**Background**

Repair shops, small engineering firms and training workshops drill steel parts that are too tall or too heavy for a bench machine. They need a floor-standing drill press, fed by hand and shared by several people. It should sell in the middle of its market, so cost matters, but not ahead of a long life. We expect to make 1,500 a year.

**Goals**

- Take drills up to 16 mm in a chuck, and the users' own Morse taper 3 tools (DIN 228).
- At least ten speeds, from 200 rpm or less to 2,500 rpm or more, with at least 30 N·m at the lowest.
- Reach the middle of a plate 500 mm wide: at least 250 mm from column to spindle axis.
- At least 100 mm of feed in one stroke, with a depth stop and a self-returning spindle.
- A 200 N pull on a feed grip gives at least 2,000 N at the drill.
- At least 600 mm from spindle nose to table, and 1,000 mm to the base with the table moved aside.
- A table with at least 350 x 350 mm of clamping face, 400 mm of height adjustment and 45 degrees of tilt each way. It carries 80 kg, takes 2,400 N of drilling force, and must not drop when the hand lets go.

**Constraints**

- Passes upright through a 2 m doorway; base within 600 x 700 mm; at most 200 kg.
- Users' clamps fit T-slots to DIN 650: 12 mm on the table, 14 mm on the base.
- Concrete floor, which may be drilled. Chips, oil and coolant.
- One 230 V, 50 Hz single-phase socket.
- An emergency stop, an opened drive cover or an opened chuck guard stops the motor. It must not restart by itself after a power cut.
- We have turning, milling, gear-cutting, grinding, sheet-metal, welding and paint shops. Foundries, forges, moulders, extruders, heat treaters and trade catalogues supply the rest.

---

## Forces between drill, table and floor

1. **Load cases.** These are 2,400 N of thrust at the spindle, 80 kg on the table and 200 N on any hand lever. I choose a 280 mm throat, which puts the spindle 326 mm from the column's axis. The thrust then bends the column with 2,400 x 326 = 782 N·m.

2. **Column: tube, not bar.** A 92 mm S355 tube with an 84 mm bore sees 782,000 / 23,300 = 34 MPa. A solid bar would be 3.3 times stiffer but 57 kg heavier, taking the machine from about 171 to 228 kg, over the limit. The price is flex. With the table lowest, 770 mm of column is free and leans 2.7 mm per metre under full thrust. The brief sets no limit, so the buyer must still be asked whether that will do.

3. **Base: bolted down.** The grey iron base covers 506 x 586 mm of floor. A load swung behind the column hangs 235 mm beyond its rear edge, and the free-standing machine can tip. A base that reached under that load would be 821 mm long, against 700 allowed. So four M12 anchors go in before use. The feet are hollow below 10 mm bosses and must be shimmed. A 10 kN anchor pull, 12 mm from the wall, gives 10,000 x 12 / (70 x 10² / 6) = 103 MPa, about half the strength of GJL-200, a grade the drawing must still name.

## Twelve speeds from one socket

4. **Three stepped pulleys and two belts.** A 750 W, 1,400 rpm motor gives 5.1 N·m. An inverter with a 1:1 belt would give no more than that at low speed, against 30 wanted. A single belt from a 50 mm pulley would need one of about 395 mm for 177 rpm. With a centre pulley between, no wheel exceeds 190 mm. Four steps on each, with the belts never on one level, give 4 x 3 = 12 speeds from 177 to 2,975 rpm. They are uneven: nothing lies between 547 and 1,062.

5. **Belt pull stays off the spindle.** The spindle pulley sits on a splined sleeve with its own two bearings. The spindle slides through it.

6. **Tension.** The motor plate rides on two 20 mm bars, moved by a lever and held by wing screws. It slides 12 mm forward and 20 mm back. The centre pulley floats on a swing arm, so one lever tightens both belts.

## A full stroke inside one turn

7. **Feed pinion.** Twenty teeth of module 2 give a 20 mm radius, so the 115 mm stroke takes 329 degrees. The depth ring's groove needs 346 degrees with its ends. With 19 teeth it would need about 364 and run into itself. For this stroke the pinion can therefore be no smaller.

8. **Spokes.** The middle of a grip is 274 mm from the axis: 200 x 274 / 20 = 2,740 N before losses. Return spring and friction take some 18 %, an estimate, and leave about 2,250 N. Spokes 70 mm shorter would leave about 1,700 N, 300 too few. The price is that the grips sweep some 50 mm past the table's front edge, where the user stands. They would also strike a table raised to the shield's normal height, so the lift ends 70 mm below that and leaves about 45 mm for the hand. ISO 13854 asks 100 mm against crushing a hand; a lift ending 55 mm lower would leave 383 mm of adjustment, 17 too few, so the socket must become 17 mm shorter as well. Thin work will then need a thicker board under it. The sweep stays open until the spokes are reworked. The 12 mm shank bears in the hub outside its thread; 200 x 253 / 170 = 298 MPa, repeated at every hard pull, calls for 42CrMo4.

9. **Depth stop.** A toothed pawl locks the ring to 110 serrations on the hub, so it cannot slip. The cost is setting in steps of 1.14 mm.

10. **Return.** A spiral spring lifts the quill, and a rubber ring cushions the top. Groove, ring and sleeve leave 3 mm of overrun before metal meets.

11. **Thrust path.** Thrust runs from the spindle's shoulder through the nose bearing's inner ring and a thrust bearing to the 62 mm quill, which has 0.04 mm of play in the head.

## A table that stays where the crank leaves it

12. **Worm, gear and rack.** Table, bracket, work and collar friction come to about 1,700 N. A crank straight on a pinion of 20 mm radius would need 1,700 x 20 / 127 = 268 N, and would let the table fall. A worm with a 4.4 degree lead angle locks itself and needs about 50 N, with the friction at its thrust face. The rack swings round the column with the bracket.

13. **Crank beside a tilting table.** A tilted corner reaches 255 mm from the column's axis. The crank's eye stays beyond 267 mm.

14. **Table.** It tilts on a 24 mm spigot, is clamped by an M16 bolt and finds level by a pin. A trough with two drains gathers coolant. The lift ends where the bracket meets the rack ring, with the table 30 mm below the shield's lowest place. Should the ring's screw slip, the rack's teeth end within 4 mm. At full stroke the chuck stays 15 mm above the table, so a short drill needs a board under thin work. A tilted table has to be kept lower by hand, clear of grips, shield and chuck.

## Three ways to stop

15. **Circuit.** Live runs through fuse, emergency stop, lid switch and guard switch to a no-volt starter with overload release. Tongue and cam force their switches open. The polycarbonate shield swings aside on a post.

## Making 1,500 a year

- **Base, socket, bracket, table, head, pulleys:** sand-cast grey iron, machined. Draft, fillets, and 3 mm of stock on the large castings' machined faces. Risers feed the thick T-slot ribs and the table's knee. The head's windows carry its core. Pulleys are turned all over for balance.
- **Crank:** ductile iron, cast.
- **Column:** tube, ground centreless.
- **Quill, spindle, sleeve:** C45, turned, milled or broached, ground; the spindle hardened. They need run-outs for cutters.
- **Rack, worm, lift gear:** 42CrMo4, bought quenched and tempered, 0.2 mm backlash.
- **Feed pinion:** C45, hobbed.
- **Hub, depth ring, spokes, pins, bars:** turned from bar.
- **Tray and lid:** 1 mm DC01, deep drawn; large corner radii and leaning walls.
- **Flat plates and pointer:** laser cut, the pointer bent.
- **Grips:** moulded bakelite.
- **Shield:** bent hot.

Bought: motor, belts, bearings, arbor, chuck, switches, starter, hinges, clamping levers, glands and fasteners.

## Assembly

1. Press the column into the socket; bolt the socket to the base.
2. Fit worm, gear, pin, rack, crank and clamp levers to the bracket. Slide it on and add the rack ring.
3. Press the spigot into the table; hang, bolt and pin the table.
4. On the bench, fit sleeve, quill unit, guide screw, feed shaft, spring and cup to the head.
5. Add slide bars, lever, motor, wiring, front plate and guard.
6. Fit the tray and connect its switch and earth; add pulleys, belts and lid.
7. Set the head on the column and lock it; add spokes, grips, arbor and chuck.
8. Anchor the base on site.

## Check against the brief

- 16 mm chuck, Morse taper 3: met.
- Speeds: met, twelve, 177 to 2,975 rpm.
- 30 N·m: to be tested. The motor gives 40 less about 10 % in the belts = 36, if the front belt can pull about 390 N on its 64 mm step without slipping. Its rating there must be worked out first.
- Reach 250 mm: met, 280.
- Feed 100 mm: met, 115. Depth stop and return: built in, return to be tested.
- 2,000 N from 200 N: met by estimate, about 2,250; the losses are to be tested.
- Nose to table 600 mm: met, 683. To base 1,000 mm: met, 1,189.
- Clamping face: met, 420 x 385 mm.
- Height adjustment 400 mm: met, 438 wherever the shield is set.
- Tilt 45 degrees: met each way; the corner clears the crank's eye by 12 mm.
- 80 kg and 2,400 N: the column sees 34 MPa of the 355 that S355 yields at; table, bracket and clamps to be tested.
- No drop: to be tested when greased; the 4.4 degree lead angle should hold it.
- Doorway: met, 1,741 mm high. Base: met, 506 x 586 mm.
- 200 kg: met by estimate, about 171, though 7 over my own budget of 164.
- T-slots 12 and 14 mm: met, 20 and 23 mm deep to DIN 650.
- 230 V socket: met, one 16 A plug; the overload release is set at 5.5 A.
- Concrete floor: met, holes for four anchors. Chips, oil and coolant: to be tested.
- Stops and no restart: built in, to be tested.
- Price: not costed; castings, tools and bought parts must be priced for 1,500 a year.
- Long life: not shown; bearing life and the wear of belts, splines and racks have to be worked out.

design.py (build123d, millimetres) builds the pieces and their assembly, and ends with product, the parts list, where each made piece names the folder of its shop programs. Its other words: bodies: what moves as one, the first standing still; joins: how the copies of a body hold; joints: a tree, each at 0 in the pose drawn; stops: copies that meet at the end of a range; loops: pins that close a linkage; couples: gears, screws, belts and cables; followers: pushed along until they touch; springs: their two ends; cables: drawn only; order: each copy with the way it comes from, and how far; show: about six seconds of the product at work; along: threaded on before the wire is fixed; carries: the load of its use; yearly: how many are made in a year; spec: the ratings, loads, sizes and flows of such a product. Part 1 of 3:

FILE: design.py
"""Floor-standing drill press: 12 speeds, MT3 spindle, 115 mm stroke. The column stands on the z axis, the front faces -y."""
from collections import namedtuple
from functools import cache
from math import acos, asin, atan2, cos, degrees, dist, pi, radians, sin, tan

from build123d import *


X, Y, Z = Vector(1, 0, 0), Vector(0, 1, 0), Vector(0, 0, 1)
UP = (Align.CENTER, Align.CENTER, Align.MIN)
CUT = Mode.SUBTRACT
PITCH = {3: 0.5, 4: 0.7, 5: 0.8, 6: 1, 8: 1.25, 10: 1.5, 12: 1.75, 16: 2}  # ISO metric coarse
STOCK, DRAFT = 3, 1.5  # machining stock and draft of the castings
PLAY, TIGHT, K5, K6, M7 = 0.04, 0.03, 0.01, 0.01, 0.02  # running fit, press fit, bearing seats on a shaft, light and tight in a bore
MODULE, BACKLASH = 2, 0.2  # of both racks and their gears
TOOTH_PITCH = pi * MODULE
Bore = namedtuple("Bore", "at way d depth kind pitch", defaults=("drill", None))  # kind: drill, ream or tap

# Base
BASE_W, BASE_L, BASE_Y, DECK_Z, PAD_Z, BASE_WALL, ARCH_Z, FOOT_L = 492, 572, -190, 71, 95, 6, 20, 62
PAD_W, PAD_FRONT, PAD_REAR, NECK_REAR = 478, -471, -140, 52
BASE_SLOT_X, BASE_SLOT = 132, (14, 24, 10, 23)  # T-slot 14 to DIN 650: neck, width, height, depth
BASE_SLOT_END = PAD_REAR + 15
BASE_RIB_Y, BASE_RIB_R = -300, 4  # the cross rib; fillets where ribs and walls meet
ANCHOR_BOSS, BOLT_BOSS = (27, DECK_Z - 10), (20, 55)  # radius, underside; the feet are hollow below their bosses
ANCHORS = [(x, BASE_Y + y) for x in (-229, 229) for y in (-268, 268)]  # it is bolted to the floor here before a load is swung behind the column
# Socket, column, rack
SOCKET_H, SOCKET_AF, FLANGE_D, FLANGE_H, SOCKET_SEAT = 325, 116, 176, 25, 200
SOCKET_BOLTS = [(73 * cos(radians(a)), 73 * sin(radians(a))) for a in (90, 210, 330)]
COLUMN_D, COLUMN_FIT, COLUMN_BORE, COLUMN_Z = 92, 92.05, 84, PAD_Z + SOCKET_H - SOCKET_SEAT
RACK_W, RACK_PITCH_X, RACK_TIP, RACK_BEVEL, RACK_LAP, RACK_WAY = 16, 55, 4, 30, 6, 16.2
RACK_Z, RACK_L = PAD_Z + SOCKET_H - RACK_LAP, 624.5  # the ring on its top ends the lift before the table meets the grips
RACK_GAPS = range(-51, 25)  # counted from the lift gear's height
RING_D, RING_H, RING_Z = 114, 21, RACK_Z + RACK_L - RACK_LAP + 0.5
LAP_R = (51, 54.5)  # the groove that holds each end of the rack: floor, mouth
# Table bracket, worm gear and crank
BRACKET_Z, BRACKET_H, BRACKET_D, TILT_Z, TILT_FACE, TILT_D = 717, 175, 124, 98, -112, 126
LUG_W, LUG_Y, SLIT, CLAMP_Y, CLAMP_Z = 40, 90, 3, 74, (35, 140)
GEAR_TEETH, GEAR_W, GEAR_HUB, GEAR_PIN_D = 20, 16, 32, 14
WORM_D, WORM_SHAFT, WORM_Z, WORM_FROM, WORM_TO = 26, 16, 35, 60, 98  # lead angle 4.4 degrees
HELIX = degrees(asin(MODULE / WORM_D))  # the teeth of lift gear and rack slant by the worm's lead
LIFT_PITCH = TOOTH_PITCH / cos(radians(HELIX))
GEAR_X, GEAR_Z = RACK_PITCH_X + MODULE * GEAR_TEETH / 2, WORM_Z + (WORM_D + MODULE * GEAR_TEETH) / 2
GEARBOX_X, GEARBOX_W, CRANK_X = 110, 60, 120
CRANK_R, CRANK_OFFSET, CRANK_HUB, CRANK_EYE, CRANK_ANGLE, HANDLE_L = 127, 165, (28, 23), (24, 16), -15, 80  # the eye passes outside the tilted table
# Table, about its tilt axis
TABLE_W, TABLE_L, TABLE_Y, TABLE_TOP, TABLE_T, TABLE_RIM = 480, 425, -226, 83, 38, 8
TABLE_PAD, TABLE_SLOT, TABLE_SLOT_PITCH = (420, 385), (12, 19, 8, 20), 90  # T-slot 12 to DIN 650
TABLE_SLOTS = [TABLE_Y + k * TABLE_SLOT_PITCH for k in (-1, 0, 1)]
KNEE_W, KNEE_T, KNEE_Z, GUSSET_T, INDEX_Z, INDEX_D = 124, 43, -60, 9, -43, 10
SPIGOT_D, SPIGOT_SEAT, SPIGOT_OUT = 24, 20, 8  # the table tilts on it
TILT_TICKS = [(angle, 6 if angle % 15 else 10) for angle in range(-45, 46, 5)]  # angle, length
MARK_W, MARK_DEPTH = 1.5, 0.8  # of those ticks and the table's zero line
# Head, from its underside
HEAD_Z, HEAD_W, HEAD_H, HEAD_FRONT, HEAD_REAR, CHIN, HEAD_WALL = 1365, 120, 240, -450, 60, (18, 75), 7
SIDE, HEAD_SEAT = HEAD_W / 2, 160
WAIST_Z, WAIST_Y = 30, (-290, -210, -109, -52)  # the underside rises between quill and column
SPINDLE_Y, QUILL_D, STROKE = -(280 + COLUMN_D / 2), 62, 115  # 280 throat
TOP_BOSS_D, TOP_BOSS_Z, SLEEVE_BEARINGS, CLIP_GROOVE = 84, 261, (217, 239), (65, 2.15)  # DIN 472
QUILL_RELIEF = (66, 138, 208)  # cored between the quill's guide and the bearings' seat, which are bored from either end and honed in line
CLIP_Z = (SLEEVE_BEARINGS[0] - 2, SLEEVE_BEARINGS[1] + 14.1)
PINION_TEETH, PINION_W, PINION_BORE, PINION_END = 20, 36, 45, 20
QUILL_PITCH_R = QUILL_D / 2 - MODULE
FEED_Y, FEED_Z, FEED_BOSS_D, FEED_FACE = SPINDLE_Y + QUILL_PITCH_R + MODULE * PINION_TEETH / 2, 47, 78, 64
FEED_TURN = degrees(STROKE / (MODULE * PINION_TEETH / 2))
GUIDE_Z, GUIDE_W = 45, 7  # the dog point (ISO 4028 M10) that keeps the quill from turning
BAR_X, BAR_Z, BAR_D, BAR_FRONT, BAR_LOCK_Y, SLIDE = 40, 186, 20, -55, 35, (-12, 20)  # the twelve speeds take -3.3 to 2.9 of the slide, belts 2% longer up to 20
LEVER_Y, LEVER_Z, LEVER_D, LEVER_X, LEVER_L, LEVER_ANGLE = -23, 213, 12, 91, 103, 18
ARM_T, ARM_R, ARM_ANGLE, FINGER_D, ARM_POCKET = 15, 24, -10, 10, (58, 16, 55)
FINGER_Y = LEVER_Y + ARM_R * sin(radians(ARM_ANGLE))
PLATE_H, PLATE_T, PLATE_Z, STOP_Z = 160, 2, 156, 114
PLATE_SCREWS = [(x, z) for x in (-54, 54) for z in (-73, 73)]
SWITCH_Y, SWITCH_Z, SWITCH_HOLES = -210, 150, (-47, 47)
GLANDS = [(-150, 62), (-110, 62), (-260, 190)]  # mains, motor, guard switch
EARTH_X, EARTH_Y, EARTH_Z, FUSE_AT = (-20, 20), -190, WAIST_Z + HEAD_WALL, (-140, 110)
TRAY_SCREWS = [(x, y) for x in (-38, 38) for y in (-405, 35)]
# Quill and spindle, from the quill's lower end
QUILL_Z, QUILL_L, NOSE_D, NOSE_L, BUFFER, BUFFER_BORE = -46, 241, 76, 41, (84, 5), 60.5
BUFFER_GIVE = 3  # the returning quill may squeeze the rubber ring so far before metal meets
LOWER_BEARING, THRUST_BEARING, UPPER_BEARING = 2, 16, QUILL_L - 12
QUILL_GAPS = range(-2, 21)  # counted from the pinion's height
SPINDLE_NOSE, SPINDLE_TOP, SPLINE_FROM = -35, 413, 253
MT3_D, MT3_TAPER, MT3_DEPTH, DRIFT_SLOT = 23.825, 1 / 19.922, 84, (8.3, 47, 70)  # Morse taper 3, DIN 228; the slot for the tang is 7.9 A13
SPLINE_D, SPLINE_BORE, SPLINE_W, SPLINE_ROOT, SPLINE_L = 22, 18, 6, 8.3, 50  # four splines
SLEEVE_Z, SLEEVE_SEAT, SLEEVE_L, KEY = 211, 38, 104, (6, 22)
# Feed hub, along the pinion's axis
HUB_NECK, HUB_D, HUB_CONE, HUB_END, HUB_SEAT, HUB_PIN_X = 56, 72, 120, 148, (25, 104), 78
SPOKE_D, SPOKE_LEAN, SPOKE_ANGLE, SPOKE_FROM, SPOKE_TO, GRIP_FROM, GRIP_L = 12, 18, 83, 7, 262, 237, 102
SPOKE_SOCKET = 20  # from here outward the plain shank bears in the hub, and keeps bending off the thread
LOCK_MODULE, LOCK_TEETH, LOCK_FLANK, LOCK_END = 0.5, 110, 25, 101  # serration of the hub's neck, 1.14 of depth a tooth
PAWL_W, PAWL_T, PAWL_LIFT = 8, 3, 1.2  # the wing screw shuts the pawl into it
DIAL_D, DIAL_FROM, DIAL_TO, DIAL_GROOVE, DIAL_PIN_D, DIAL_SCREW, TICK = 80, 64.5, 110, (34, 6, 6), 5, (96, 87.5 * 360 / LOCK_TEETH), 2.5
SPRING_T, SPRING_W, SPRING_R, SPRING_STEP, SPRING_HALVES, HOOK_R = 0.9, 28, 11.5, 1.1, 18, 1.6
CUP_R, CUP_H, CUP_T, HOOK_SLOT = 33.5, 32, 1.2, 3
CUP_HOLE, CUP_NOTCH, CUP_NOTCHES = 21, (4.1, 6), [22.5 + 45 * k for k in range(8)]  # three pins carry the cup clear of the shaft; a notch adds 45 degrees of preload
# Belt drive: pitch diameters from the bottom up, for cogged wedge belts XPZ (grooves to ISO 4183)
PULLEY_Z, STEP, VEE = 272, 16, (8.5, 2, 9)  # groove: width at the pitch line, above it, below it
SPINDLE_STEPS, CENTRE_STEPS, MOTOR_STEPS = (120, 144, 166, 186), (136, 112, 88, 64), (50, 75, 100, 120)
FRONT_LEVEL, REAR_LEVEL, PULLEY_H, PULLEY_HUB = 2, 1, 4 * STEP, 32  # 1400 rpm gives 177 to 2975; as set, 497
PIVOT, SWING_L, SWING_ANGLE, SWING_T, SWING_Z = (-40, -105), 60, 33, 12, HEAD_H + 4
CENTRE = (PIVOT[0] + SWING_L * cos(radians(SWING_ANGLE)), PIVOT[1] + SWING_L * sin(radians(SWING_ANGLE)))
MOTOR_Y, MOTOR_Z, MOTOR_H, MOTOR_SHAFT, MOTOR_TOP = 205, 130, 90, 19, 97
MOTOR_BOLTS = [(x, z) for x in (-70, 70) for z in (-50, 50)]  # IEC 90 S feet; the shaft is longer and thinner than that frame's standard one
MOTOR_PLATE, MOTOR_PLATE_T = (166, 146), 6
MOTOR_PLATE_Y = MOTOR_Y - MOTOR_H - MOTOR_PLATE_T
# Belt cover
COVER_FRONT, COVER_BOW, COVER_REAR, COVER_HALF, COVER_R = -462, 18, 298, (127, 107), 32
COVER_T, TRAY_H, LID_H, CROWN_H, RIM, COVER_DRAFT = 1, 37, 87, 12, 5, 4
HINGE_Y, HINGE_L, HINGE_LEAF, HINGE_X, LID_OPEN = (-300, 110), 64, 2, -154, 100
RAIL_X, RAIL_Y, RAIL_W, RAIL_L, RAIL_T = -138, sum(HINGE_Y) / 2, 18, 510, 3  # rails spread the hinges' torque along the sheet
HINGE_HOLES, RAIL_TOP = (-22, 22), COVER_T + RAIL_T
HINGE_SCREWS = [(RAIL_X, y + dy) for y in HINGE_Y for dy in HINGE_HOLES]
LID_SWITCH, GROMMET, LID_TAB = (92, -190), (25, -190), (140, -130, 80)  # finger tab: out to x, at y, length
# Guard
GUARD_X, GUARD_Y, GUARD_Z, GUARD_H, GUARD_BORE, GUARD_R, GUARD_SWING = -86, -416, 92, 46, 25, 21, 90
GUARD_SCREWS, DETENT_Z, KNOB_Z = [(31, 11), (31, 31)], 38, -14
CAM_R, CAM_T, CAM_FLAT, CAM_SLOT, CAM_PIN = 25, 8, 21.5, (19, 6), (5, -45)
CAM_RAMP, CAM_FILLET, PLUNGER_D = 30, 3.2, 7  # the ramp lifts the switch's plunger 2 in the first 7 degrees
POST, POST_Z, POST_L, POST_STOP, SHIELD_SCREWS = 14, -253, 453, 444, (40, 161)
SHIELD_T, SHIELD_H, SHIELD_LEFT, SHIELD_RIGHT, SHIELD_DEPTH = 3, 200, -36, 133, 135
GUARD_SWITCH_Y, GUARD_SWITCH_HOLES = GUARD_Y + 46, (12, 48)


def at(origin, way=Z, x=None):
    """A place whose z axis points along way."""
    return Location(Plane(origin, x_dir=x, z_dir=way))


def polar(r, angle):
    return r * cos(radians(angle)), r * sin(radians(angle))


def rod(d, start, way, length, mode=Mode.ADD):
    with Locations(at(start, way)):
        Cylinder(d / 2, length, align=UP, mode=mode)


def block(xs, ys, zs, mode=Mode.ADD):
    with Locations([(sum(xs) / 2, sum(ys) / 2, sum(zs) / 2)]):
        Box(*(abs(b - a) for a, b in (xs, ys, zs)), mode=mode)


def outline(points, plane=Plane.XY, r=0):
    with BuildSketch(plane) as sketch:
        with BuildLine():
            Polyline(*points, close=True)
        make_face()
        if r:
            fillet(sketch.vertices(), r)
    return sketch.sketch


def panel(xs, ys, plane, r):
    return outline([(xs[0], ys[0]), (xs[1], ys[0]), (xs[1], ys[1]), (xs[0], ys[1])], plane, r)


def hump(section, height, taper, mode=Mode.ADD, r=3):
    """A drafted block with a rounded top: the sand that forms a pocket."""
    with BuildPart() as prism:
        extrude(section, height, taper=taper)
        fillet(prism.edges().group_by(Axis.Z)[-1], r)
    add(prism.part, mode=mode)


def turned(outside, inside=None, mode=Mode.ADD):
    """Revolves about z. Both lists are (diameter, z) from the bottom up."""
    inside = inside or [(0, outside[0][1]), (0, outside[-1][1])]
    points = dict.fromkeys((d / 2, z) for d, z in [*outside, *inside[::-1]])
    revolve(outline(list(points), Plane.XZ), Axis.Z, mode=mode)


def shaft(start, *steps, edge=0.5):
    """The profile of a shaft: steps are (diameter, up to z); both ends are chamfered."""
    points = [(d, z) for (d, end), begin in zip(steps, [start] + [s[1] for s in steps]) for z in (begin, end)]
    (first, low), (last, high) = points[0], points[-1]
    return [(first - 2 * edge, low), (first, low + abs(edge)), *points[1:-1], (last, high - abs(edge)), (last - 2 * edge, high)]


def groove(d, low, high, outer=100):
    turned([(outer, low), (outer, high)], [(d, low), (d, high)], CUT)


def drilled(bore):
    """The drill's diameter and its depth at full diameter."""
    pitch = bore.pitch or PITCH.get(bore.d)
    return {"drill": (bore.d, bore.depth), "ream": (bore.d - 0.3, bore.depth + 0.5)}.get(bore.kind) or (bore.d - pitch, bore.depth + 3 * pitch)


def cross_hole(across, z, d, angle=0):
    """A hole for a spring pin through a round on the z axis."""
    return Bore((*polar(across / 2, angle), z), -Vector(*polar(1, angle)), d, across + 1)


def drill(bores):
    for bore in bores:
        d, depth = drilled(bore)
        steps = [] if bore.kind == "drill" else [(bore.d, bore.depth), (d, bore.depth)]
        with BuildPart() as hole:
            turned([(bore.d, 0), *steps, (d, depth), (0, depth + 0.3 * d)])
        add(hole.part.moved(at(bore.at, bore.way)), mode=CUT)


def tee_slot(start, end, top, size):
    neck, wide, high, deep = size
    for width, height in ((neck, deep + STOCK), (wide, high)):
        with BuildSketch(Plane.XY.offset(top - deep)) as slot:
            with Locations([(Vector(start) + Vector(end)) / 2]):
                SlotCenterToCenter(dist(start, end), width, rotation=90 * (start[0] == end[0]))
        extrude(slot.sketch, height, mode=CUT)


def gear(teeth, plane):
    """An involute outline of 20 degrees with a tooth on the x axis."""
    r = MODULE * teeth / 2
    base, root, tip = r * cos(radians(20)), r - 1.25 * MODULE, r + MODULE
    involute = lambda q: degrees(tan(acos(base / q)) - acos(base / q))
    half = lambda q: degrees((TOOTH_PITCH - BACKLASH) / 4 / r) + involute(r) - involute(q)
    radii = [base + (tip - base) * k / 4 for k in range(5)]
    with BuildSketch(plane) as sketch:
        with BuildLine():
            for a in (360 * k / teeth for k in range(teeth)):
                for side in (-1, 1):
                    Line(polar(root, a + side * half(base)), polar(base, a + side * half(base)))
                    Spline(*[polar(q, a + side * half(q)) for q in radii])
                CenterArc((0, 0), tip, a - half(tip), 2 * half(tip))
                CenterArc((0, 0), root, a + half(base), 360 / teeth - 2 * half(base))
        make_face()
    return sketch.sketch


def gap(pitch_line, z, module=MODULE, flank=20):
    """The gap between two teeth of a rack, worm or serration, as points (height, z)."""
    half = lambda h: (pi + BACKLASH / MODULE) * module / 4 + h * tan(radians(flank))
    low, high = -1.25 * module, 1.2 * module
    return [(pitch_line + h, z + side * half(h)) for h, side in ((low, -1), (high, -1), (high, 1), (low, 1))]


def arc_slot(r, width, start, sweep, plane):
    with BuildSketch(plane) as slot:
        with BuildLine():
            arc = CenterArc((0, 0), r, start, sweep)
        SlotArc(arc, width)
    return slot.sketch


# ---------------------------------------------------------------- stand
BASE_BORES = [*(Bore((x, y, DECK_Z), -Z, 13, DECK_Z - ANCHOR_BOSS[1] + 2) for x, y in ANCHORS), *(Bore((x, y, PAD_Z), -Z, 12, 22, "tap") for x, y in SOCKET_BOLTS)]


@cache
def base_hollow():
    """The arches between the feet."""
    inner, front, rear, rib = BASE_W / 2 + 3 - BASE_WALL, BASE_Y - BASE_L / 2 - 3 + BASE_WALL, BASE_Y + BASE_L / 2 + 3 - BASE_WALL, 2.5
    ceiling, rib_z, cross = DECK_Z - BASE_WALL, 38, (BASE_RIB_Y, PAD_REAR)
    level = Plane.XY.offset(rib_z)
    within = panel((2 - inner, inner - 2), (front + 2, rear - 2), level, 14)
    with BuildPart() as hollow:
        extrude(panel((-inner, inner), (front, rear), Plane.XY, 14), rib_z, taper=2.5)
        for xs in ((2 - inner, -BASE_SLOT_X - rib), (rib - BASE_SLOT_X, BASE_SLOT_X - rib), (BASE_SLOT_X + rib, inner - 2)):
            for ys in ((front + 2, cross[0] - rib), (cross[0] + rib, cross[1] - rib), (cross[1] + rib, rear - 2)):
                hump(panel(xs, ys, level, BASE_RIB_R) & within, ceiling - rib_z, 2.5, r=2)
        rooms = [(xs, ys) for xs in ((9 - PAD_W / 2, -BASE_SLOT_X - 19), (19 - BASE_SLOT_X, BASE_SLOT_X - 19), (BASE_SLOT_X + 19, PAD_W / 2 - 9))
                 for ys in ((PAD_FRONT + 9, cross[0] - 5), (cross[0] + 5, cross[1] - 9))]
        for xs, ys in rooms + [((16 - BASE_SLOT_X, BASE_SLOT_X - 16), (cross[1] + 5, NECK_REAR - 9))]:
            hump(panel(xs, ys, Plane.XY.offset(ceiling - 3), 14), PAD_Z - DECK_Z + 1, 2.5)
        for place, r, low in [(p, *ANCHOR_BOSS) for p in ANCHORS] + [(p, *BOLT_BOSS) for p in SOCKET_BOLTS]:  # bosses
            with Locations((*place, low)):
                Cone(r, r + (PAD_Z - low) / 20, PAD_Z - low, align=UP, mode=CUT)
        for plane, span, away in ((Plane((0, BASE_Y, 0), X, -Y), BASE_W / 2 - FOOT_L, BASE_L / 2), (Plane((0, BASE_Y, 0), Y, X), BASE_L / 2 - FOOT_L, BASE_W / 2)):
            for side in (-1, 1):
                arch = [(-span - 6, -12), (span + 6, -12), (span - 3, ARCH_Z), (3 - span, ARCH_Z)]
                extrude(outline(arch, plane.offset(side * away), 8), 16, both=True)
    return hollow.part


@cache
def base_form():
    half, front, rear, neck = BASE_W / 2, BASE_Y - BASE_L / 2, BASE_Y + BASE_L / 2, BASE_SLOT_X - BASE_SLOT[0] / 2
    with BuildPart() as base:
        extrude(panel((-half - 3, half + 3), (front - 3, rear + 3), Plane.XY, 20), DECK_Z, taper=2.5)
        fillet(base.edges().group_by(Axis.Z)[-1], 3)
        extrude(panel((-half - 7, half + 7), (front - 7, rear + 7), Plane.XY, 24), 12, taper=25)  # flare of the feet
        with BuildSketch(Plane.XY.offset(DECK_Z)) as pad:
            add(panel((-PAD_W / 2, PAD_W / 2), (PAD_FRONT, PAD_REAR), Plane.XY, 4))
            add(panel((-neck, neck), (PAD_REAR - 20, NECK_REAR), Plane.XY, 4))
            Circle(FLANGE_D / 2 + 3)
            with Locations(ANCHORS[::2]):
                Circle(21, mode=CUT)
        extrude(amount=PAD_Z + STOCK - DECK_Z, taper=DRAFT)
    return base.part


def make_base():
    with BuildPart() as base:
        add(base_form())
        add(base_hollow(), mode=CUT)
        split(bisect_by=Plane.XY.offset(PAD_Z), keep=Keep.BOTTOM)
        for x in (-BASE_SLOT_X, BASE_SLOT_X):
            tee_slot((x, PAD_FRONT - 20), (x, BASE_SLOT_END), PAD_Z, BASE_SLOT)
        drill(BASE_BORES)
    return base.part


SOCKET_CORE, SOCKET_FIT = 86, COLUMN_D - 0.09
SOCKET_BORES = [Bore((x, y, 0), Z, 13.5, FLANGE_H + 1) for x, y in SOCKET_BOLTS]
SOCKET_RELIEF = [(100, 0), (100, 100), (SOCKET_CORE, 112)]
SOCKET_INSIDE = [*SOCKET_RELIEF, (SOCKET_CORE, SOCKET_H - SOCKET_SEAT), (SOCKET_FIT, SOCKET_H - SOCKET_SEAT), (SOCKET_FIT, SOCKET_H - RACK_LAP - 4),
                 (SOCKET_FIT + 2, SOCKET_H - RACK_LAP), (2 * LAP_R[0], SOCKET_H - RACK_LAP), (2 * LAP_R[1], SOCKET_H)]
SOCKET_FLANGE = [(FLANGE_D, 0), (FLANGE_D, FLANGE_H - 2), (FLANGE_D - 4, FLANGE_H)]
SOCKET_CROWN = [(SOCKET_AF + 24, SOCKET_H - 9), (SOCKET_AF, SOCKET_H)]
SOCKET_NECK = (SOCKET_AF - 1, FLANGE_H, FLANGE_H + 4)  # lets the tool face the bolts' seat


def make_socket():
    with BuildPart() as socket:
        with BuildSketch():
            RegularPolygon(SOCKET_AF / 2, 6, major_radius=False)
        extrude(amount=SOCKET_H)
        turned(SOCKET_FLANGE)
        turned(SOCKET_FLANGE + SOCKET_CROWN, SOCKET_INSIDE, Mode.INTERSECT)
        groove(*SOCKET_NECK, FLANGE_D)
        drill(SOCKET_BORES)
    return socket.part


COLUMN_L = HEAD_Z + HEAD_SEAT - COLUMN_Z

def make_column():
    with BuildPart() as column:
        Cylinder(COLUMN_D / 2, COLUMN_L, align=UP)
        Hole(COLUMN_BORE / 2)
    return column.part


RACK_MESH = BRACKET_Z + GEAR_Z - RACK_Z

def make_rack():
    back, face = COLUMN_D / 2, RACK_PITCH_X + MODULE
    run = (face - back - RACK_TIP) / tan(radians(RACK_BEVEL))
    side = [(back, 0), (back + RACK_TIP, 0), (face, run), (face, RACK_L - run), (back + RACK_TIP, RACK_L), (back, RACK_L)]
    with BuildPart() as rack:
        extrude(outline(side, Plane.XZ), RACK_W / 2, both=True)
        extrude([outline(gap(RACK_PITCH_X, RACK_MESH + k * LIFT_PITCH), Plane.XZ).face() for k in RACK_GAPS], RACK_W, (0, *polar(1, HELIX)), both=True, mode=CUT)
    return rack.part


RING_OUTSIDE = shaft(0, (RING_D, RING_H), edge=1)
RING_INSIDE = [(2 * LAP_R[1], 0), (2 * LAP_R[0], RACK_LAP), (COLUMN_D + 0.15, RACK_LAP), (COLUMN_D + 0.15, RING_H)]
RING_BORES = [Bore((RING_D / 2, 0, RING_H - 6.5), -X, 6, 14, "tap")]


def make_rack_ring():
    with BuildPart() as ring:
        turned(RING_OUTSIDE, RING_INSIDE)
        drill(RING_BORES)
    return ring.part


# ---------------------------------------------------------------- table
BRACKET_INSIDE = shaft(0, (COLUMN_FIT, BRACKET_H), edge=-2)
RACK_WAY_X = RACK_PITCH_X + MODULE + 2
TILT_MARKS = [(*polar(TILT_D / 2, 90 + angle), length) for angle, length in TILT_TICKS]
BRACKET_BORES = [
    Bore((0, TILT_FACE, TILT_Z), Y, SPIGOT_D, SPIGOT_OUT + 0.5, "ream"), Bore((0, TILT_FACE, TILT_Z), Y, 16, 43, "tap"), Bore((0, TILT_FACE, TILT_Z + INDEX_Z), Y, INDEX_D, 24, "ream"),
    Bore((GEAR_X, -GEARBOX_W / 2 - 1, GEAR_Z), Y, GEAR_PIN_D, GEARBOX_W + 3, "ream"), Bore((CRANK_X, 0, WORM_Z), -X, WORM_SHAFT, 26, "ream"),
    *(Bore((-LUG_W / 2, CLAMP_Y, z), X, 13, LUG_W / 2 - 1) for z in CLAMP_Z), *(Bore((LUG_W / 2, CLAMP_Y, z), -X, 12, LUG_W / 2 + 2, "tap") for z in CLAMP_Z)]


@cache
def bracket_casting():
    low, high = -STOCK, BRACKET_H + STOCK
    with BuildPart() as gearbox:
        extrude(panel((-GEARBOX_W / 2 - 2, GEARBOX_W / 2 + 2), (6, 112), Plane.YZ, 0), GEARBOX_X, taper=DRAFT)
        fillet(gearbox.faces().sort_by(Axis.X)[-1].edges().sort_by(Axis.Z)[-1], 34)
    with BuildPart() as bracket:
        rod(BRACKET_D, (0, 0, low), Z, high - low)
        rod(TILT_D, (0, -30, TILT_Z), -Y, -TILT_FACE - 30 + STOCK)
        extrude(panel((40, LUG_Y), (8, BRACKET_H - 8), Plane.YZ, 12), LUG_W / 2, both=True, taper=DRAFT)
        extrude(outline([(30, -26), (69, -17), (69, 17), (30, 26)], Plane.XY.offset(low), 5), high - low)  # rib over the rack
        add(gearbox.part)
        with Locations(at((GEARBOX_X - 1, 0, WORM_Z), X)):
            Cone(17, 16, CRANK_X - GEARBOX_X + 1 + STOCK, align=UP)
    return bracket.part


@cache
def bracket_core(prints=30):
    """Column bore, way for the rack, room for worm and gear."""
    with BuildPart() as core:
        rod(COLUMN_D - 5, (0, 0, -prints), Z, BRACKET_H + 2 * prints)
        extrude(panel((20, RACK_WAY_X - 2), (2 - RACK_W / 2, RACK_W / 2 - 2), Plane.XY.offset(-prints), 2), BRACKET_H + 2 * prints)
        extrude(panel((20, WORM_TO + 1), (15, GEAR_Z + 30), Plane.XZ, 0), GEAR_HUB / 2 + 1, both=True)
        fillet(core.faces().sort_by(Axis.X)[-1].edges().sort_by(Axis.Z)[-1], 24)
        rod(76, (0, 0, TILT_Z + 9), -Y, 74)
    return core.part


def make_table_bracket():
    with BuildPart() as bracket:
        add(bracket_casting())
        add(bracket_core(), mode=CUT)
        block((-CRANK_X, CRANK_X), (TILT_FACE, 2 * LUG_Y), (0, BRACKET_H), Mode.INTERSECT)
        turned(BRACKET_INSIDE, mode=CUT)
        block((0, RACK_WAY_X), (-RACK_WAY / 2, RACK_WAY / 2), (0, BRACKET_H), CUT)
        block((-SLIT / 2, SLIT / 2), (0, 2 * LUG_Y), (0, BRACKET_H), CUT)
        for x, z, length in TILT_MARKS:
            with BuildSketch(Plane((x, TILT_FACE, TILT_Z + z - MARK_DEPTH))):
                SlotCenterToCenter(2 * length, MARK_W, rotation=90)
            extrude(amount=4, mode=CUT)
        drill(BRACKET_BORES)
    return bracket.part


WORM_END, CRANK_PIN = CRANK_X + CRANK_HUB[1], (12, 6, 90)  # the cross pin: place in the hub, diameter, angle
WORM_BORES = [cross_hole(WORM_SHAFT, CRANK_X + CRANK_PIN[0], *CRANK_PIN[1:])]
WORM_TIP, WORM_BEVEL = WORM_D + 2 * MODULE, 4.7  # both ends are bevelled to below the root
WORM = [*shaft(WORM_FROM, (WORM_TIP, WORM_TO), edge=WORM_BEVEL), (WORM_SHAFT - PLAY, WORM_TO), *shaft(WORM_TO, (WORM_SHAFT - PLAY, WORM_END))[2:]]
WORM_START = GEAR_X + (CRANK_ANGLE / 360 - 3) * LIFT_PITCH


def make_worm():
    with BuildPart() as turn:
        with BuildLine():
            Helix(LIFT_PITCH, LIFT_PITCH, WORM_D / 2, center=(0, 0, WORM_START))
        sweep(outline(gap(WORM_D / 2, WORM_START), Plane.XZ), is_frenet=True)
    with BuildPart() as worm:
        turned(WORM)
        for k in range(8):
            add(turn.part.moved(Pos(0, 0, k * LIFT_PITCH)), mode=CUT)
        drill(WORM_BORES)
    return worm.part


GEAR_BLANK = shaft(-GEAR_HUB / 2, (24, -GEAR_W / 2), (MODULE * (GEAR_TEETH + 2), GEAR_W / 2), (24, GEAR_HUB / 2))


def make_lift_gear():
    twist = degrees(GEAR_W * tan(radians(HELIX)) / (MODULE * GEAR_TEETH / 2))
    teeth = gear(GEAR_TEETH, Plane.XY.offset(-GEAR_W / 2)).face().rotate(Axis.Z, -twist / 2)
    with BuildPart() as wheel:
        turned([(min(d, 24), z) for d, z in GEAR_BLANK[:2] + GEAR_BLANK[-2:]])
        add(Solid.extrude_linear_with_rotation(teeth, (0, 0, -GEAR_W / 2), Z * GEAR_W, twist))
        Hole(GEAR_PIN_D / 2)
    return wheel.part


GEAR_PIN = shaft(0, (GEAR_PIN_D + TIGHT, 12), (GEAR_PIN_D - PLAY, GEARBOX_W))


def make_turned(outside, inside=None):
    with BuildPart() as piece:
        turned(outside, inside)
    return piece.part


def make_gear_pin():
    return make_turned(GEAR_PIN)


CRANK_BORES = [Bore((0, 0, 0), Z, WORM_SHAFT, CRANK_HUB[1] + 3, "ream"), Bore((CRANK_R, 0, CRANK_OFFSET), -Z, 8, CRANK_EYE[1] + 5, "tap"),
               cross_hole(CRANK_HUB[0], *CRANK_PIN)]


@cache
def crank_casting():
    with BuildPart() as crank:
        for place, (d, length) in ((Pos(), CRANK_HUB), (at((CRANK_R, 0, CRANK_OFFSET), -Z), CRANK_EYE)):
            add(place * make_turned([(0, -4), (d, -2), (d, length), (0, length + 2)]))
        for x, z, size in ((6, 12, (10, 10.5)), (CRANK_R - 5, CRANK_OFFSET - 10, (8, 8.5))):
            with BuildSketch(Plane.YZ.offset(x)):
                with Locations((0, z)):
                    Ellipse(*size)
        loft()
    return crank.part


def make_crank():
    with BuildPart() as crank:
        add(crank_casting())
        block((-20, CRANK_R + 20), (-20, 20), (0, CRANK_OFFSET), Mode.INTERSECT)
        drill(CRANK_BORES)
    return crank.part


HANDLE_OUTSIDE = [(13, 0), (14, 0.5), (19, 26), (18, HANDLE_L - 1.5), (16, HANDLE_L - 0.5)]
HANDLE_INSIDE = [(10.2, 0), (10.2, HANDLE_L - 0.5)]


def make_crank_handle():
    return make_turned(HANDLE_OUTSIDE, HANDLE_INSIDE)


TABLE_BORES = [Bore((0, 0, 0), -Y, SPIGOT_D, SPIGOT_SEAT, "ream"), Bore((0, 0, 0), -Y, 16.5, KNEE_T + 2), Bore((0, 0, INDEX_Z), -Y, INDEX_D, KNEE_T + 2, "ream")]
KNEE_SEAT = (60, 20, 80)
TABLE_SLOT_X, TROUGH_Z = TABLE_PAD[0] / 2 + TABLE_SLOT[1] / 2 + 1, TABLE_TOP - TABLE_SLOT[3] - 1
TABLE_RIB_Z = TROUGH_Z - 6  # underside of the trough, and of the ribs that take the T-slots
DRAINS = [Bore((x, TABLE_Y + TABLE_SLOT_PITCH / 2, TROUGH_Z), -Z, 7, 8) for x in (-TABLE_SLOT_X, TABLE_SLOT_X)]


def around(w, l, z, r):
    return panel((-w / 2, w / 2), (TABLE_Y - l / 2, TABLE_Y + l / 2), Plane.XY.offset(z), r)


def table_trough():
    """It gathers the coolant, and lets the T-nuts in."""
    with BuildPart() as trough:
        with BuildSketch(Plane.XY.offset(TABLE_TOP + STOCK)):
            add(around(TABLE_W - 2 * TABLE_RIM + 2, TABLE_L - 2 * TABLE_RIM + 2, 0, 6))
            add(around(*TABLE_PAD, 0, 6), mode=CUT)
        extrude(amount=TROUGH_Z - TABLE_TOP - STOCK, taper=2)
        fillet(trough.edges().group_by(Axis.Z)[0], 2)
    return trough.part


@cache
def table_form():
    top, under, floor = TABLE_TOP + STOCK, TABLE_TOP - TABLE_T, TROUGH_Z
    with BuildPart() as knee:
        extrude(panel((-KNEE_W / 2 - 3, KNEE_W / 2 + 3), (-340, STOCK + 3), Plane.XY.offset(top), 0), KNEE_Z - top, taper=DRAFT)
        fillet(knee.edges().group_by(Axis.Z)[0].filter_by(Axis.Y), 20)
        side = [(20, top), (20, KNEE_Z), (-KNEE_T - 5, KNEE_Z), (-KNEE_T - 12, -36), (-330, under), (-338, floor - 5), (-30, floor - 5), (-14, top)]
        extrude(outline(side, Plane.YZ), KNEE_W, both=True, mode=Mode.INTERSECT)
        extrude(panel((GUSSET_T - 3 - KNEE_W / 2, KNEE_W / 2 - GUSSET_T + 3), (-400, -KNEE_T - 2), Plane.XY.offset(KNEE_Z), 6), top - KNEE_Z, taper=DRAFT, mode=CUT)
    with BuildPart() as table:
        extrude(around(TABLE_W + 2, TABLE_L + 2, top, 10), under - top, taper=DRAFT)
        hump(around(TABLE_W - 2 * TABLE_RIM, TABLE_L - 2 * TABLE_RIM, under, 8), TABLE_RIB_Z - under, 3, CUT)
        edges = [TABLE_Y - TABLE_PAD[1] / 2 - 9, *TABLE_SLOTS, 5 - KNEE_T]
        for xs in ((6 - TABLE_PAD[0] / 2, -KNEE_W / 2 - 4), (GUSSET_T + 1 - KNEE_W / 2, KNEE_W / 2 - GUSSET_T - 1), (KNEE_W / 2 + 4, TABLE_PAD[0] / 2 - 6)):
            for a, b in zip(edges, edges[1:]):
                hump(panel(xs, (a + 15, b - 15), Plane.XY.offset(TABLE_RIB_Z), 8), 19, 3, CUT)
        add(knee.part)
    return table.part


def make_table():
    with BuildPart() as table:
        add(table_form())
        add(table_trough(), mode=CUT)
        block((-TABLE_W, TABLE_W), (-2 * TABLE_L, 0), (2 * KNEE_Z, TABLE_TOP), Mode.INTERSECT)
        for y in TABLE_SLOTS:
            tee_slot((-TABLE_SLOT_X, y), (TABLE_SLOT_X, y), TABLE_TOP, TABLE_SLOT)
        with BuildSketch(Plane.XY.offset(KNEE_Z)):  # seat of the washer
            with Locations((0, -KNEE_T - KNEE_SEAT[1] / 2)):
                SlotOverall(*KNEE_SEAT[:2])
        extrude(amount=KNEE_SEAT[2], mode=CUT)
        with BuildSketch(Plane((0, 0, TABLE_TOP), X, -Y)):  # zero line of the tilt scale
            SlotCenterToCenter(2 * TABLE_TOP - TILT_D, MARK_W, rotation=90)
        extrude(amount=MARK_DEPTH, mode=CUT)
        drill(TABLE_BORES + DRAINS)
    return table.part


SPIGOT_OUTSIDE = [*shaft(-SPIGOT_OUT, (SPIGOT_D - 0.02, 0), edge=1)[:2], (SPIGOT_D - 0.02, 0), (SPIGOT_D + 2 * TIGHT, 2), (SPIGOT_D + 2 * TIGHT, SPIGOT_SEAT - 1), (SPIGOT_D - 2, SPIGOT_SEAT)]
SPIGOT_INSIDE = [(17, -SPIGOT_OUT), (17, SPIGOT_SEAT)]


def make_table_spigot():
    return make_turned(SPIGOT_OUTSIDE, SPIGOT_INSIDE)


INDEX_PIN = [(INDEX_D - 3, -22), (INDEX_D - PLAY, -8), (INDEX_D - PLAY, KNEE_T + 18), (18, KNEE_T + 24), (18, KNEE_T + 34), (14, KNEE_T + 36)]


def make_index_pin():
    return make_turned(INDEX_PIN)


# ---------------------------------------------------------------- head
HEAD_SCREWS, HEAD_VENT = (20, 140), (-186, 225)
DIAL_PIN, COLUMN_LEAD = (FEED_Y, FEED_Z + DIAL_GROOVE[0]), 2
CUP_PINS = [(FEED_Y + y, FEED_Z - z) for y, z in (polar(CUP_R + CUP_T / 2, angle) for angle in CUP_NOTCHES[::3])]
POINTER_Y = FEED_Y - DIAL_D / 2 - 1
GUARD_SWITCH_Z = GUARD_Z + GUARD_H + CAM_T / 2
HEAD_BORES = [
    *(Bore((FEED_FACE, FEED_Y, FEED_Z), -X, d, depth, "ream") for d, depth in ((PINION_BORE, FEED_FACE + PINION_W / 2 + 2), (PINION_END, 2 * FEED_FACE + 1))),
    *(Bore((x, HEAD_REAR + 1, BAR_Z), -Y, BAR_D, HEAD_REAR - BAR_FRONT - SLIDE[0] + 4, "ream") for x in (-BAR_X, BAR_X)),
    Bore((*PIVOT, HEAD_H), -Z, 20, 40, "ream"), Bore((SIDE, LEVER_Y, LEVER_Z), -X, LEVER_D + 0.1, 102),
    Bore((FEED_FACE, *DIAL_PIN), -X, DIAL_PIN_D, 11, "ream"), *(Bore((-FEED_FACE, *pin), X, 4, 7, "ream") for pin in CUP_PINS),
    *(Bore((SIDE, 0, z), -X, 10, 17, "tap") for z in HEAD_SCREWS),
    *(Bore((s * SIDE, BAR_LOCK_Y, BAR_Z), -s * X, 8, 13, "tap") for s in (-1, 1)),
    Bore((-SIDE, SPINDLE_Y, GUIDE_Z), X, 10, 33, "tap"), Bore((SIDE, POINTER_Y - 12, FEED_Z), -X, 4, 10, "tap"),
    *(Bore((x, HEAD_FRONT, PLATE_Z + z), Y, 4, 8, "tap") for x, z in PLATE_SCREWS),
    *(Bore((x, y, HEAD_H), -Z, 6, 14, "tap") for x, y in TRAY_SCREWS),
    *(Bore((-SIDE, SWITCH_Y, SWITCH_Z + z), X, 4, 12, "tap") for z in SWITCH_HOLES),
    *(Bore((-SIDE, y, z), X, 16, HEAD_WALL + 3, "tap", 1.5) for y, z in GLANDS),
    *(Bore((-SIDE, GUARD_Y + y, GUARD_Z + z), X, 6, 13, "tap") for y, z in GUARD_SCREWS),
    *(Bore((-SIDE, GUARD_SWITCH_Y + y, GUARD_SWITCH_Z + 10), X, 4, 10, "tap") for y in GUARD_SWITCH_HOLES),
    *(Bore((x, EARTH_Y, WAIST_Z), Z, 5, HEAD_WALL + 3, "tap") for x in EARTH_X), Bore((-SIDE, *FUSE_AT), X, 12.5, HEAD_WALL + 1),
    Bore((SIDE, *HEAD_VENT), -X, 5.5, HEAD_WALL + 1)]


@cache
def head_casting():
    more = STOCK + 1.5
    front, top = HEAD_FRONT - more, HEAD_H + more
    waist = zip(WAIST_Y, (-more, WAIST_Z, WAIST_Z, -more))
    side = [(front, top), (front, CHIN[1] + 12), (HEAD_FRONT + CHIN[0], -more), *waist, (HEAD_REAR + 1, -more), (HEAD_REAR + 1, top)]
    with BuildPart() as head:
        extrude(outline(side, Plane.YZ, 12), SIDE, both=True, taper=DRAFT)
        fillet(head.edges().group_by(Axis.X)[0] + head.edges().group_by(Axis.X)[-1], 5)
        rod(TOP_BOSS_D + 4, (0, SPINDLE_Y, HEAD_H), Z, TOP_BOSS_Z + STOCK - HEAD_H)
        for way in (X, -X):
            with Locations(at(Vector(0, FEED_Y, FEED_Z) + way * (SIDE - 6), way)):
                Cone(FEED_BOSS_D / 2 + 0.5, FEED_BOSS_D / 2, FEED_FACE + STOCK - SIDE + 6, align=UP)
    return head.part


@cache
def head_core(prints=30):
    """The room inside, the three main bores, and the windows that carry the core."""
    inner, top = SIDE - HEAD_WALL, HEAD_H - 8
    waist = zip(WAIST_Y, (HEAD_WALL, EARTH_Z, EARTH_Z, HEAD_WALL))
    room = [(HEAD_FRONT + 12, top), (HEAD_FRONT + 12, CHIN[1] + 10), (HEAD_FRONT + CHIN[0] + 9, HEAD_WALL), *waist, (-20, HEAD_WALL), (-20, HEAD_SEAT + 10), (-86, HEAD_SEAT + 10), (-86, top)]
    with BuildPart() as core:
        extrude(outline(room, Plane.YZ, 6), inner, both=True)
        fillet(core.edges().group_by(Axis.X)[0] + core.edges().group_by(Axis.X)[-1], 3)
        rod(QUILL_D + 16, (0, SPINDLE_Y, 0), Z, HEAD_H, CUT)
        rod(COLUMN_D + 16, (0, 0, 0), Z, HEAD_SEAT + 10, CUT)
        rod(PINION_BORE + 16, (-SIDE, FEED_Y, FEED_Z), X, HEAD_W, CUT)
        block((-SIDE, 0), (SPINDLE_Y - 13, FEED_Y), (GUIDE_Z - 13, GUIDE_Z + 13), CUT)
        block((-SIDE, PIVOT[0] + 18), (PIVOT[1] - 18, 0), (HEAD_H - 54, HEAD_H), CUT)
        extrude(panel((-100, HEAD_REAR - 10), (HEAD_SEAT - 5, top), Plane.YZ, 6), 22, both=True)
        extrude(panel((-47, 47), (92, 220), Plane.XZ.offset(-HEAD_FRONT - 20), 6), 20 + prints)
        extrude(panel((-40, 40), (-268, -140), Plane.XY.offset(top - 10), 10), 20 + prints)
        extrude(panel((SWITCH_Y - 25, SWITCH_Y + 25), (SWITCH_Z - 39, SWITCH_Z + 39), Plane.YZ.offset(10 - inner), 4), -20 - prints)
        rod(QUILL_D - 5, (0, SPINDLE_Y, -prints), Z, TOP_BOSS_Z + 2 * prints)
        rod(QUILL_RELIEF[0], (0, SPINDLE_Y, QUILL_RELIEF[1]), Z, QUILL_RELIEF[2] - QUILL_RELIEF[1])
        rod(COLUMN_D - 5, (0, 0, -prints), Z, HEAD_SEAT + 3 + prints)
        rod(PINION_BORE - 5, (-PINION_W / 2 - 4, FEED_Y, FEED_Z), X, PINION_W / 2 + 4 + FEED_FACE + prints)
    return core.part


def make_head():
    with BuildPart() as head:
        add(head_casting())
        block((-FEED_FACE, FEED_FACE), (HEAD_FRONT, 2 * HEAD_REAR), (0, HEAD_H), Mode.INTERSECT)
        rod(TOP_BOSS_D, (0, SPINDLE_Y, HEAD_H), Z, TOP_BOSS_Z - HEAD_H)
        add(head_core(), mode=CUT)
        rod(QUILL_D, (0, SPINDLE_Y, 0), Z, TOP_BOSS_Z, CUT)
        for z in CLIP_Z:
            rod(CLIP_GROOVE[0], (0, SPINDLE_Y, z), Z, CLIP_GROOVE[1], CUT)
        turned([(COLUMN_FIT + 2 * COLUMN_LEAD, 0), (COLUMN_FIT, COLUMN_LEAD), (COLUMN_FIT, HEAD_SEAT)], mode=CUT)
        with BuildSketch(Plane.XY.offset(HEAD_H)):
            with Locations((BAR_X, LEVER_Y)):
                SlotOverall(*ARM_POCKET[:2], rotation=90)
        extrude(amount=-ARM_POCKET[2], mode=CUT)
        drill(HEAD_BORES)
    return head.part

def make_front_plate():
    with BuildPart() as plate:
        with BuildSketch():
            RectangleRounded(HEAD_W, PLATE_H, 2)
            with Locations(PLATE_SCREWS):
                Circle(2.25, mode=CUT)
            with Locations((0, STOP_Z - PLATE_Z)):
                Circle(22.3 / 2, mode=CUT)  # 22 mm control unit, IEC 60947-5-1
        extrude(amount=PLATE_T)
    return plate.part


# ---------------------------------------------------------------- quill and spindle
QUILL_OUTSIDE = shaft(0, (NOSE_D, NOSE_L), (QUILL_D - PLAY, QUILL_L), edge=1)
QUILL_INSIDE = shaft(0, (62 - K6, THRUST_BEARING + 6), (52, THRUST_BEARING + 12), (40, UPPER_BEARING), (47 - M7, QUILL_L), edge=-0.5)  # 6007, which the spindle nut can shift in its seat, 51107, 6005
QUILL_WINDOW = (10, DRIFT_SLOT[1] + 4, DRIFT_SLOT[2] + 2)  # for the drift
QUILL_GROOVE = (GUIDE_Z - QUILL_Z - BUFFER_GIVE, GUIDE_Z - QUILL_Z + STROKE, QUILL_D / 2 - 4)  # ends and floor


def slot_across(width, low, high, start, length):
    """Cuts a slot along z whose ends are round about low and high, from x = start toward +x."""
    with BuildSketch(Plane.YZ.offset(start)) as slot:
        with Locations((0, (low + high) / 2)):
            SlotCenterToCenter(high - low, width, rotation=90)
    return extrude(slot.sketch, length, mode=Mode.PRIVATE)


def make_quill():
    with BuildPart() as quill:
        turned(QUILL_OUTSIDE, QUILL_INSIDE)
        extrude([outline(gap(QUILL_PITCH_R, FEED_Z - QUILL_Z + k * TOOTH_PITCH), Plane.YZ).face() for k in QUILL_GAPS], QUILL_D / 2, both=True, mode=CUT)
        add(slot_across(GUIDE_W, *QUILL_GROOVE[:2], -QUILL_GROOVE[2], -10), mode=CUT)
        add(slot_across(*QUILL_WINDOW, -QUILL_D, 2 * QUILL_D), mode=CUT)
    return quill.part


SPINDLE_OUTSIDE = shaft(SPINDLE_NOSE, (40, LOWER_BEARING), (35 + K5, THRUST_BEARING + 14), (34, 95), (30, UPPER_BEARING - 1), (25, SPLINE_FROM - 1), (SPLINE_D - PLAY, SPINDLE_TOP), edge=1)
SPINDLE_INSIDE = [(MT3_D, SPINDLE_NOSE), (MT3_D - MT3_DEPTH * MT3_TAPER, SPINDLE_NOSE + MT3_DEPTH), (19, SPINDLE_NOSE + MT3_DEPTH), (19, SPINDLE_NOSE + MT3_DEPTH + 2),
                  (0, SPINDLE_NOSE + MT3_DEPTH + 7.7), (0, SPINDLE_TOP)]


def make_spindle():
    with BuildPart() as spindle:
        turned(SPINDLE_OUTSIDE, SPINDLE_INSIDE)
        add(slot_across(*DRIFT_SLOT, -20, 40), mode=CUT)
        spline = slot_across(SPLINE_W, SPLINE_FROM + 3, SPINDLE_TOP + 5, SPLINE_ROOT, 5)
        with PolarLocations(0, 4):
            add(spline, mode=CUT)
    return spindle.part


def make_buffer_ring():
    return make_turned([(BUFFER[0], 0), (BUFFER[0], BUFFER[1])], [(BUFFER_BORE, 0), (BUFFER_BORE, BUFFER[1])])


SLEEVE_SHOULDER, SLEEVE_CLIP = PULLEY_Z - SLEEVE_Z, SLEEVE_BEARINGS[0] - SLEEVE_Z
SLEEVE_OUTSIDE = shaft(0, (35 + K5, SLEEVE_BEARINGS[1] + 14 - SLEEVE_Z), (43, SLEEVE_SHOULDER), (SLEEVE_SEAT - 0.02, SLEEVE_SHOULDER + PULLEY_HUB - 4), (30, SLEEVE_L), edge=1)
SLEEVE_BORE, SLEEVE_MOUTH = 23, (1.5, 3)  # the countersunk mouth keeps the splines off the ends of the spindle's grooves
SLEEVE_INSIDE = [(SLEEVE_BORE, 0), (SLEEVE_BORE, SLEEVE_MOUTH[0]), (SPLINE_BORE, SLEEVE_MOUTH[1]), (SPLINE_BORE, SPLINE_L), (SLEEVE_BORE, SPLINE_L), (SLEEVE_BORE, SLEEVE_L)]
SLEEVE_GROOVE = (33, SLEEVE_CLIP - 1.6, SLEEVE_CLIP)  # DIN 471
KEY_Z, KEY_FLOOR = SLEEVE_SHOULDER + 15, SLEEVE_SEAT / 2 - 3.5


@cache
def spline_section():
    with BuildSketch() as section:
        Circle(SPLINE_D / 2 + 0.45)
        with PolarLocations(SPLINE_D / 2, 4):
            Rectangle(8, SPLINE_W - 0.1, mode=CUT)
        fillet(section.vertices().sort_by_distance((0, 0))[-8:], 0.5)
        Circle(SPLINE_BORE / 2)
    return section.sketch


def make_drive_sleeve():
    with BuildPart() as sleeve:
        turned(SLEEVE_OUTSIDE, SLEEVE_INSIDE)
        groove(*SLEEVE_GROOVE)
        extrude(spline_section(), SPLINE_L, mode=CUT)
        add(slot_across(KEY[0], KEY_Z - (KEY[1] - KEY[0]) / 2, KEY_Z + (KEY[1] - KEY[0]) / 2, KEY_FLOOR, 5), mode=CUT)
    return sleeve.part


SPACER_L = SLEEVE_BEARINGS[1] - SLEEVE_BEARINGS[0] - 14
SPACER_OUTSIDE, SPACER_INSIDE = shaft(0, (QUILL_D - 0.2, SPACER_L)), [(55, 0), (55, SPACER_L)]


def make_bearing_spacer():
    return make_turned(SPACER_OUTSIDE, SPACER_INSIDE)


# ---------------------------------------------------------------- feed; z runs along the pinion's axis
CUP_END = -FEED_FACE - CUP_H - CUP_T - 0.3
PINION_BLANK = shaft(CUP_END - 21, (12, CUP_END), (PINION_END - PLAY, -PINION_W / 2), (MODULE * (PINION_TEETH + 2), PINION_W / 2), (34, PINION_W / 2 + 17),
                     (PINION_BORE - PLAY, FEED_FACE + 0.2), (HUB_SEAT[0] - 0.02, HUB_SEAT[1] - 2), edge=1)
HOOK_Y, HOOK_FLOOR = SPRING_T / 2 - HOOK_R - HOOK_SLOT / 2, 6.5
PINION_BORES = [cross_hole(HUB_SEAT[0], HUB_PIN_X, 8)]


def make_feed_pinion():
    with BuildPart() as pinion:
        turned(PINION_BLANK)
        groove(30, -PINION_W / 2, PINION_W / 2)
        extrude(gear(PINION_TEETH, Plane.XY), PINION_W / 2, both=True)
        add(slot_across(HOOK_SLOT, CUP_END - 3, -FEED_FACE - 2, HOOK_FLOOR, 5).moved(Pos(0, -HOOK_Y, 0)), mode=CUT)
        drill(PINION_BORES)
    return pinion.part


def spoke_way(k):
    return Vector(*polar(cos(radians(SPOKE_LEAN)), SPOKE_ANGLE + 120 * k), sin(radians(SPOKE_LEAN)))


LOCK_R = LOCK_MODULE * LOCK_TEETH / 2
HUB_RELIEF = (HUB_NECK - 3, LOCK_END, DIAL_TO + 0.2)  # run-out for the gear shaper
HUB_OUTSIDE = [(HUB_NECK - 1.1, FEED_FACE + 0.2), (HUB_NECK - 0.1, FEED_FACE + 0.7), (HUB_NECK - 0.1, DIAL_TO + 0.2), (HUB_D, DIAL_TO + 0.2), (HUB_D, HUB_CONE), (HUB_NECK + 1, HUB_END - 1), (HUB_NECK - 1, HUB_END)]
HUB_BORES = [Bore((0, 0, FEED_FACE), Z, HUB_SEAT[0], HUB_SEAT[1] - FEED_FACE, "ream"), cross_hole(HUB_NECK, HUB_PIN_X, 8),
             *(Bore(Z * HUB_CONE + spoke_way(k) * start, -spoke_way(k), d, start - end, kind) for k in range(3)
               for start, end, d, kind in ((HUB_D / 2, SPOKE_SOCKET, SPOKE_D + 0.03, "ream"), (SPOKE_SOCKET, SPOKE_FROM - 1, SPOKE_D, "tap")))]


def make_feed_hub():
    with BuildPart() as hub:
        turned(HUB_OUTSIDE)
        groove(*HUB_RELIEF)
        with BuildSketch(Plane.XY.offset(LOCK_END)):
            with PolarLocations(0, LOCK_TEETH, 180 / LOCK_TEETH):
                Polygon(*gap(LOCK_R, 0, LOCK_MODULE, LOCK_FLANK), align=None)
        extrude(amount=FEED_FACE - LOCK_END, mode=CUT)
        drill(HUB_BORES)
    return hub.part


SPOKE, SPOKE_THREADS = shaft(SPOKE_FROM, (SPOKE_D, SPOKE_TO), edge=1), (SPOKE_SOCKET + 1.5 - SPOKE_FROM, SPOKE_TO - GRIP_FROM)


def make_spoke():
    return make_turned(SPOKE)


GRIP_WAVES = [(9.5, 0), (11.5, 12), (13.5, 24), (12, 36), (14.5, 50), (13, 63), (15.5, 76), (15.2, 84), (19, GRIP_L - 4)]
GRIP_BORES = [Bore((0, 0, 0), Z, 12, SPOKE_THREADS[1] + 3, "tap")]


@cache
def grip_moulding():
    with BuildPart() as grip:
        with BuildSketch(Plane.XZ):
            with BuildLine():
                Spline(*GRIP_WAVES)
                RadiusArc(GRIP_WAVES[-1], (16, GRIP_L - 1), -3.5)
                RadiusArc((16, GRIP_L - 1), (0, GRIP_L), -130)
                Polyline((0, GRIP_L), (0, 0), GRIP_WAVES[0])
            make_face()
        revolve(axis=Axis.Z)
        turned([(10.25, 0), (10.25, 36), (9, GRIP_L - 14), (0, GRIP_L - 11)], mode=CUT)  # core pin
    return grip.part


def make_grip():
    with BuildPart() as grip:
        add(grip_moulding())
        rod(12, (0, 0, 0), Z, GRIP_BORES[0].depth, CUT)
    return grip.part


def slot_slack(r, width, pin):
    """The angle by which a pin runs past the centre of an arc slot's end."""
    return degrees((width - pin) / 2 / r)


DIAL_OUTSIDE, DIAL_INSIDE = shaft(DIAL_FROM, (DIAL_D, DIAL_TO)), shaft(DIAL_FROM, (HUB_NECK, DIAL_TO), edge=-0.5)
DIAL_SLACK, DIAL_OVERRUN = slot_slack(*DIAL_GROOVE[:2], DIAL_PIN_D), FEED_TURN * BUFFER_GIVE / STROKE
DIAL_ARC = (90 - FEED_TURN + DIAL_SLACK, FEED_TURN + DIAL_OVERRUN - 2 * DIAL_SLACK)  # one end is the depth stop, the other leaves the return to the rubber ring
